**Kick-off: vacuum suction cups for thin packaging**

Our customer builds pick-and-place robots for packing lines and sells the wearing parts under its own name. It wants us to make a set of two vacuum suction cups, one large and one small, to lift paper, plastic film and filled bags. Packing staff will change them at the line. Plan for 50,000 sets a year, each with one large and one small cup.

**What the cups fit.** Both sizes go on the nipple that the robots already carry. From its flat shoulder, 10 mm across, a 5.4 mm shank runs for 4.5 mm. Then comes a 6.5 mm barb with a square back and a conical nose, which ends 8 mm from the shoulder. The air passage is 3.5 mm. Hose, filter, valve and vacuum supply belong to the robot.

**What they must do**
- Hold 11 N (large) and 7 N (small) at 0.6 bar of vacuum. That is 0.55 kg and 0.35 kg hanging from a level face, with a safety factor of two.
- Keep that grip on limp film, which must not shut off the suction early.
- Seal on work that lies up to 5 degrees askew.
- Draw the work up by no more than 2 mm, so that sheets are put down where they should be.
- Take work at up to 100 °C, straight from a sealing station.
- When overloaded, drop the work before coming off the nipple. A cup lost in a pack means a recall.

**Room**
- Clear area on the work: 28 mm across for the large cup, 22 mm for the small one, with the cup drawn down.
- Height below the nipple's shoulder: 15 mm at most.

**Changing a cup.** By hand, with no tool, glue or clamp. Water is allowed.

Processes and suppliers are open.

# The design

**What the pull asks for**

At 0.6 bar the air presses with 0.06 N/mm². The large cup needs 11 / 0.06 = 183 mm², a circle of 15.3 mm. The small one needs 7 / 0.06 = 117 mm², a circle of 12.2 mm. I count only the stiff floor inside the skirt, because the skirt itself peels.

The large floor is 18.6 mm across: 272 mm² and 16.3 N. The small one is 13.5 mm: 143 mm² and 8.6 N. The lips are 24 and 18 mm across. Laid almost flat they spread to at most 25.4 and 18.8 mm, which leaves 1.3 and 1.6 mm all round for the robot's aim.

**One skirt, no bellows**

A bellows would follow askew work better. The nipple takes 8 of the 15 mm of height, so a fold would fit in the other 7 mm. But even a fold that is open by only 2 mm uses up the whole permitted draw-up before the lip has moved. I choose a single conical skirt with a stop behind it.

The stop faces sit 1.5 mm above the lip plane on the large cup and 1.0 mm on the small one. Those are the strokes. Both cups are 12.7 mm high.

**Keeping film off the port**

On a smooth floor, film would be drawn flat and would close the port. Suction would then act only on the port's mouth, 5.4 mm across on the large cup: 23 mm² × 0.06 = 1.4 N, against the 11 N needed. The film has to be held off the floor so that the vacuum reaches all of it.

Radial ribs are one way. Twelve ribs, 0.9 mm wide, would stand 2.9 mm apart on a 14.6 mm circle, and film would sink into those long channels. I use three rings of four curved cleats instead, each ring turned by 45 degrees from the last. On the large cup the rings are only 0.6 mm apart, and the widest gap between cleat ends is 2.3 mm. Air passes through the end gaps from ring to ring. The cleats are 0.5 mm high on the large cup and 0.3 mm on the small one, with 0.15 mm rounded edges towards the film.

The same cleats end the skirt's stroke.

**A thin skirt on a stiff floor**

The skirt must give easily while the floor stays flat. The floors are 1.6 and 1.2 mm thick and the skirts a little over 0.5 mm, which a press mould can still fill. Over a 0.45 mm sealing land each skirt thins to an edge of 0.3 mm.

On the large cup one straight outer cone does this: the wall is 0.53 mm behind the land and about 0.6 mm at the root. On the small cup a single cone would leave 0.74 mm at the root. Stiffness goes with the cube of thickness, so that is about 2.7 times as stiff as 0.53 mm. There the floor becomes a disc with a bevelled edge, standing proud of an even skirt, with a 0.4 mm blend at its foot against tearing.

**Holding on to the nipple**

A plain stretched bore is the simplest socket. At 4.7 mm it is stretched 15% by the 5.4 mm shank. With the large cup's modulus of about 3.5 MPa, the grip pressure is at most 3.5 × 0.15 × 2.35 / 2.7 = 0.46 MPa. Over 76 mm² of wet shank at a friction of 0.1, that holds 3.5 N. This is enough to seal and far too little to carry the load.

So the bore opens into a 6.4 mm groove with a square roof, 4.5 mm from the neck's end, and the roof hangs on the barb's square back. The groove is 0.1 mm tighter than the barb, so there is no play. The nipple ends just above the ramp that leads down to the port.

The necks are 9.4 and 9 mm across and sit fully on the 10 mm shoulder. Their thinnest wall, beside the groove, is 1.5 and 1.3 mm. At rated pull the stress there is 11 / 37.2 = 0.30 MPa and 7 / 31.4 = 0.22 MPa, low for silicone. The roof works harder: the barb overlaps the shank by 10.3 mm², so 11 N presses with at least 1.1 MPa if the shank's friction is left out.

**Air path**

The ports are 4.8 and 3.8 mm across, both wider than the nipple's 3.5 mm passage. A 4.8 mm port in the small cup would leave only 0.3 mm of floor between its rounded mouth and the inner cleats; 3.8 mm leaves 0.8 mm. The cups have no hose, wire or drive of their own.

**Silicone, pressed**

Natural rubber is supple but ages quickly at 100 °C, and nitrile hardens there. Silicone bears the heat and springs back by itself. It is amber and translucent, so a bubble or a nick shows against a light.

The small cup is of 45 to 50 Shore A. In the large cup, I estimate that a socket of that rubber would let go at about 20 N, or 17 N if the rubber is soft and the socket oversize. That is close to the lip's 14 to 15 N, and too close for a loose piece of rubber that a child could find in a pack. The large cup must therefore be of 60 Shore A, which isn't in the model yet: there both cups are of 45 to 50. The harder grade strengthens the socket but not the suction. Its modulus is about 3.5 MPa against 2 to 2.5 MPa, so the socket holds at least 1.4 times as much: 28 N, or 24 N at worst. The price is a stiffer skirt and a cup that is harder to push on.

Liquid silicone injection would suit larger numbers, but it needs a gate and a cooled runner, which 50,000 pieces of about a gram hardly call for. Compression moulding leaves no gate mark. With a five-minute cycle, 50,000 pieces take about 4,200 cavity-hours, or 1,050 hours with four cavities.

One plate forms the neck, back and outer cone. The other forms the land, inner cone and cleats, and carries the pin for the socket. They part at the upper edge of the rim, so flash stays off the sealing land.

The groove is an undercut, and the rubber has to stretch over the pin's bead. The large port stretches from 4.8 to 6.4 mm, 33%, helped by the 45-degree ramp, so that cup strips off a fixed pin. The small port would have to stretch 68%. Its pin is therefore loose, comes out with the cup, and is pushed out through the neck, which stretches the bore by 36%.

**From press to robot**

Each cup is one piece, so there is nothing to assemble. After pressing it is deflashed, post-cured for four hours at 200 °C, washed and inspected. At the line, staff wet the barb, twist the neck on until it meets the shoulder, see that the lip lies flat, and test for leaks. A rounded mouth on the bore helps the barb in.

**Check against the brief**

- **Pull and payload:** to be tested. On airtight work the floors give 16.3 N for 11 and 8.6 N for 7. Peeling at the lip takes some of this; I estimate 14 to 15 N for the large cup. The small cup has the thinner margin.
- **Limp film:** to be tested. Film is unsupported over an 8 mm circle at the large port and will dimple there.
- **5 degrees askew:** to be tested. The skirts alone take about 4.3 and 3.8 degrees before an outer cleat touches. The short free neck below the nipple must give the rest, and the large cup's harder silicone makes its neck and skirt stiffer.
- **Draw-up of 2 mm:** met on level work, 1.5 and 1.0 mm; to be tested on askew work, where one edge may rise further.
- **100 °C:** met by the material, as silicone serves lastingly at about 200 °C; the socket's hold when hot is still to be tested.
- **Work drops first:** to be tested. I estimate that the large cup's socket, once it is of 60 Shore A, lets go at about 28 N, or 24 N with soft rubber and an oversize socket, against the lip's 14 to 15 N. The small cup's lets go at about 20 N, against 8.6 N on its floor. But the skirt can add to the pull: over the whole lip circles of 24 and 18 mm, 0.6 bar gives up to 27 and 15 N. If the large lip holds anywhere near that, its socket is too weak, and the neck must grow towards the shoulder's 10 mm. A cup that comes off is a loose piece of rubber that a child could find in a pack, so pull-off tests, cold and at 100 °C, must confirm both grades before release.
- **Clear area and height:** met, at most 25.4 and 18.8 mm across, and 12.7 mm high.
- **Changing by hand:** no tool, glue or clamp is needed; the push, which stretches the bore 38% over the barb, is to be tested, above all with the large cup's harder silicone.
- **50,000 sets a year:** within reach of a few cavities for each size; not costed.

Two trade-offs remain. A thinner skirt would follow wrinkles better, but would be harder to fill. And low cleats throttle the air when porous paper lies on them: the eight channels that lead from ring to ring in the small cup pass about 8 × 0.5 × 0.3 = 1.2 mm², against 9.6 mm² in the nipple. Whether the cups reach 11 and 7 N on porous paper is therefore open: the pull has to be measured on the customer's papers, and if it falls short, the cleats must be taller or the rings further apart.

design.py (build123d, millimetres) builds the pieces and their assembly, and ends with product, the parts list, where each made piece names the folder of its shop programs. Its other words: bodies: what moves as one, the first standing still; order: each copy with the way it comes from, and how far; show: about six seconds of the product at work; stands: false if it is held, hung or bolted down; mounted: what a wall, door or bench holds; part_of: the larger machine; limbs: a latch, tab or flap that bends as part of its piece; yearly: how many are made in a year; spec: the ratings, loads, sizes and flows of such a product; tools: tool points with their payload.

FILE: design.py
"""Flat cleated suction cups for film and paper: two sizes for the same nipple, each one silicone moulding."""
from math import cos, radians, sin
from typing import NamedTuple

from build123d import *


HEIGHT = 12.7  # both cups, lip plane to the neck's end

# The host's push-in nipple, whose barb has a square back and a conical nose
NIPPLE_SHANK_D = 5.4
NIPPLE_BARB_D = 6.5
NIPPLE_LENGTH = 8  # ends above the groove's ramp
NIPPLE_PASSAGE = 3.5

# Socket of both cups: the bore seals on the shank, and the groove's square roof hangs on the barb
BORE_D = NIPPLE_SHANK_D - 0.7
GRIP_LENGTH = 4.5  # the shank's length, from the nipple's shoulder to the back of its barb
GROOVE_D = NIPPLE_BARB_D - 0.1  # the barb drops in and has no play
SOCKET_DEPTH = 9
RAMP_HEIGHT = 0.8  # from the groove down to the port

# Sealing lip: a membrane on the thicker floor disc, which thins over its land to the edge
LIP_EDGE = 0.3
LIP_LAND = 0.45

# Cleats: three staggered rings, whose gaps lead the air to the port
CLEATS_IN_RING = 4
CLEAT_ARCS = (46, 64, 68)  # degrees between the centres of the round ends, inner ring first

# Blends
NECK_END_R = 0.2
NECK_ROOT_R = 0.4
SHOULDER_R = 0.8
DISC_FOOT_R = 0.4  # keeps the membrane from tearing at its root
FLOOR_R = 1
MOUTH_R = 0.3  # lead-in at the open ends of bore and port
GROOVE_R = 0.3
LEDGE_R = 0.2  # where the groove meets bore and port; small, so that the roof stays flat
CLEAT_R = 0.15


class Size(NamedTuple):
    """What differs from cup to cup. Heights are above the lip plane."""
    lip_d: float
    neck_d: float
    back_d: float
    back_z: float
    floor_d: float
    floor_z: float
    port_d: float
    ring_ds: tuple
    cleat_width: float
    cleat_height: float
    disc_d: float = 0  # foot of the floor disc's bevel, where the disc stands proud of the skirt
    disc_z: float = 0


LARGE = Size(
    lip_d=24,
    neck_d=9.4,
    back_d=17,
    back_z=3.6,
    floor_d=18.6,  # leaves the skirt 0.6 thick at its root, on a floor of 1.6
    floor_z=2,
    port_d=4.8,
    ring_ds=(8.6, 11.6, 14.6),
    cleat_width=0.9,
    cleat_height=0.5,
)
SMALL = Size(
    lip_d=18,
    neck_d=9,
    back_d=13,
    back_z=2.5,
    disc_d=14.2,
    disc_z=1.7,  # leaves the skirt an even 0.5 thick, on a floor of 1.2
    floor_d=13.5,
    floor_z=1.3,
    port_d=3.8,
    ring_ds=(6.7, 9.1, 11.5),
    cleat_width=0.7,
    cleat_height=0.3,
)

LYING_X, LYING_Y = 18, -11.5
LYING_TURN = -41
LYING_DIP = 14
LYING_ROLL = -5
LYING_Z = SMALL.lip_d / 2 * cos(radians(LYING_DIP)) + LIP_EDGE * sin(radians(LYING_DIP))
STANDING = Location((0, 0, 0))
LYING = Location((LYING_X, LYING_Y, LYING_Z)) * Rot(Z=LYING_TURN) * Rot(X=-90 - LYING_DIP) * Rot(Z=LYING_ROLL)

# In use: at 0.6 bar of vacuum the floor circles give 16 N and 8.6 N
VACUUM_BAR = 0.6
LARGE_HOLDING_N, SMALL_HOLDING_N = 11, 7  # rated pull
LARGE_PAYLOAD_KG, SMALL_PAYLOAD_KG = 0.55, 0.35  # face level, safety factor 2
NECK_FLEX = 5  # degrees each way, as the lip settles on work that lies askew


def cup(size):
    """A cup about the Z axis, its lip on z = 0."""
    grip_z = HEIGHT - GRIP_LENGTH
    socket_z = HEIGHT - SOCKET_DEPTH
    disc_foot = [(size.disc_d / 2, size.disc_z, DISC_FOOT_R)] if size.disc_d else []
    corners = [  # radius, height, blend
        (size.lip_d / 2 - LIP_LAND, 0, 0),
        (size.lip_d / 2, 0, 0),
        (size.lip_d / 2, LIP_EDGE, 0),
        *disc_foot,
        (size.back_d / 2, size.back_z, SHOULDER_R),
        (size.neck_d / 2, size.back_z, NECK_ROOT_R),
        (size.neck_d / 2, HEIGHT, NECK_END_R),
        (BORE_D / 2, HEIGHT, MOUTH_R),
        (BORE_D / 2, grip_z, LEDGE_R),
        (GROOVE_D / 2, grip_z, GROOVE_R),
        (GROOVE_D / 2, socket_z + RAMP_HEIGHT, GROOVE_R),
        (size.port_d / 2, socket_z, LEDGE_R),
        (size.port_d / 2, size.floor_z, MOUTH_R),
        (size.floor_d / 2, size.floor_z, FLOOR_R),
    ]
    with BuildPart() as body:
        # Lip, skirt, back, neck and socket
        with BuildSketch(Plane.XZ) as section:
            with BuildLine():
                Polyline([(r, z) for r, z, _ in corners], close=True)
            make_face()
            for r, z, blend in corners:
                if blend:
                    fillet(section.vertices().sort_by_distance((r, z))[0], blend)
        revolve(axis=Axis.Z)

        # Cleats under the floor, each ring half a pitch on from the last
        with BuildSketch(Plane.XY.offset(size.floor_z)):
            for ring, (ring_d, arc) in enumerate(zip(size.ring_ds, CLEAT_ARCS)):
                with BuildLine(mode=Mode.PRIVATE):
                    middle = CenterArc((0, 0), ring_d / 2, -arc / 2, arc)
                with PolarLocations(0, CLEATS_IN_RING, start_angle=ring * 180 / CLEATS_IN_RING):
                    SlotArc(middle, size.cleat_width)
        extrude(amount=-size.cleat_height)
        fillet(body.edges(Select.LAST).group_by(Axis.Z)[0], CLEAT_R)
    return body.part


def make_large_cup():
    return cup(LARGE)


def make_small_cup():
    return cup(SMALL)


def neck_limb(name, copy, size, place):
    """The neck bends where the nipple ends and no longer stiffens it."""
    root_z = HEIGHT - NIPPLE_LENGTH
    root = Plane(place * Pos(Z=root_z))
    half = size.back_d / 2
    return {"name": name, "of": copy, "box": [[-half, -half, root_z], [half, half, HEIGHT + 1]],
            "at": list(root.origin), "axis": list(root.y_dir), "range": [-NECK_FLEX, NECK_FLEX]}


def on_axis(place, z):
    """A point on a placed cup's axis, z above its lip plane."""
    return list((place * Pos(Z=z)).position)


def rated_pull(copy, size, place, newtons):
    """The work pulls on the floor, away from the neck."""
    return {"on": copy, "newtons": newtons, "way": list(-Plane(place).z_dir), "at": on_axis(place, size.floor_z)}


def suction(size, place):
    """Air leaves from under the skirt through port, groove and bore."""
    return {"of": "air", "bar": -VACUUM_BAR, "bore": NIPPLE_PASSAGE,
            "in": on_axis(place, size.floor_z / 2), "out": on_axis(place, HEIGHT - 1)}


if __name__ == "__main__":
    assembly = Compound(children=[
        STANDING * make_large_cup(),  # Large cup-1
        LYING * make_small_cup(),  # Small cup-1
    ])

# The finish is bare, glossy, translucent amber silicone of 45 to 50 Shore A
AMBER_SILICONE = {"material": "silicone", "finish": "#ee9436 plastic"}

# No drives and no wiring: nipple, hose and vacuum generator belong to the host machine.
product = {
    "name": "Flat cleated vacuum suction cups",
    "yearly": 50000,
    "part_of": "pick-and-place robot",
    "pieces": {
        "Large cup": {"folder": "large_cup", **AMBER_SILICONE},
        "Small cup": {"folder": "small_cup", **AMBER_SILICONE},
    },
    "bodies": {"cups": ["Large cup-1", "Small cup-1"]},
    "stands": False,
    "mounted": ["Large cup-1", "Small cup-1"],
    "limbs": [
        neck_limb("large neck", "Large cup-1", LARGE, STANDING),
        neck_limb("small neck", "Small cup-1", SMALL, LYING),
    ],
    "tools": [
        {"on": "Large cup-1", "at": on_axis(STANDING, 0), "payload_kg": LARGE_PAYLOAD_KG},
        {"on": "Small cup-1", "at": on_axis(LYING, 0), "payload_kg": SMALL_PAYLOAD_KG},
    ],
    "order": [{"put": ["Large cup-1"]}, {"put": ["Small cup-1"], "from": [0, 0, 1], "travel": 25}],
    "show": [
        {"move": {"large neck": NECK_FLEX, "small neck": NECK_FLEX}, "seconds": 1.5},
        {"move": {"large neck": -NECK_FLEX, "small neck": -NECK_FLEX}, "seconds": 3},
        {"move": {"large neck": 0, "small neck": 0}, "seconds": 1.5},
    ],
    "spec": {
        "grams": 2,
        "loads": [
            rated_pull("Large cup-1", LARGE, STANDING, LARGE_HOLDING_N),
            rated_pull("Small cup-1", SMALL, LYING, SMALL_HOLDING_N),
        ],
        "flows": [suction(LARGE, STANDING), suction(SMALL, LYING)],
    },
}
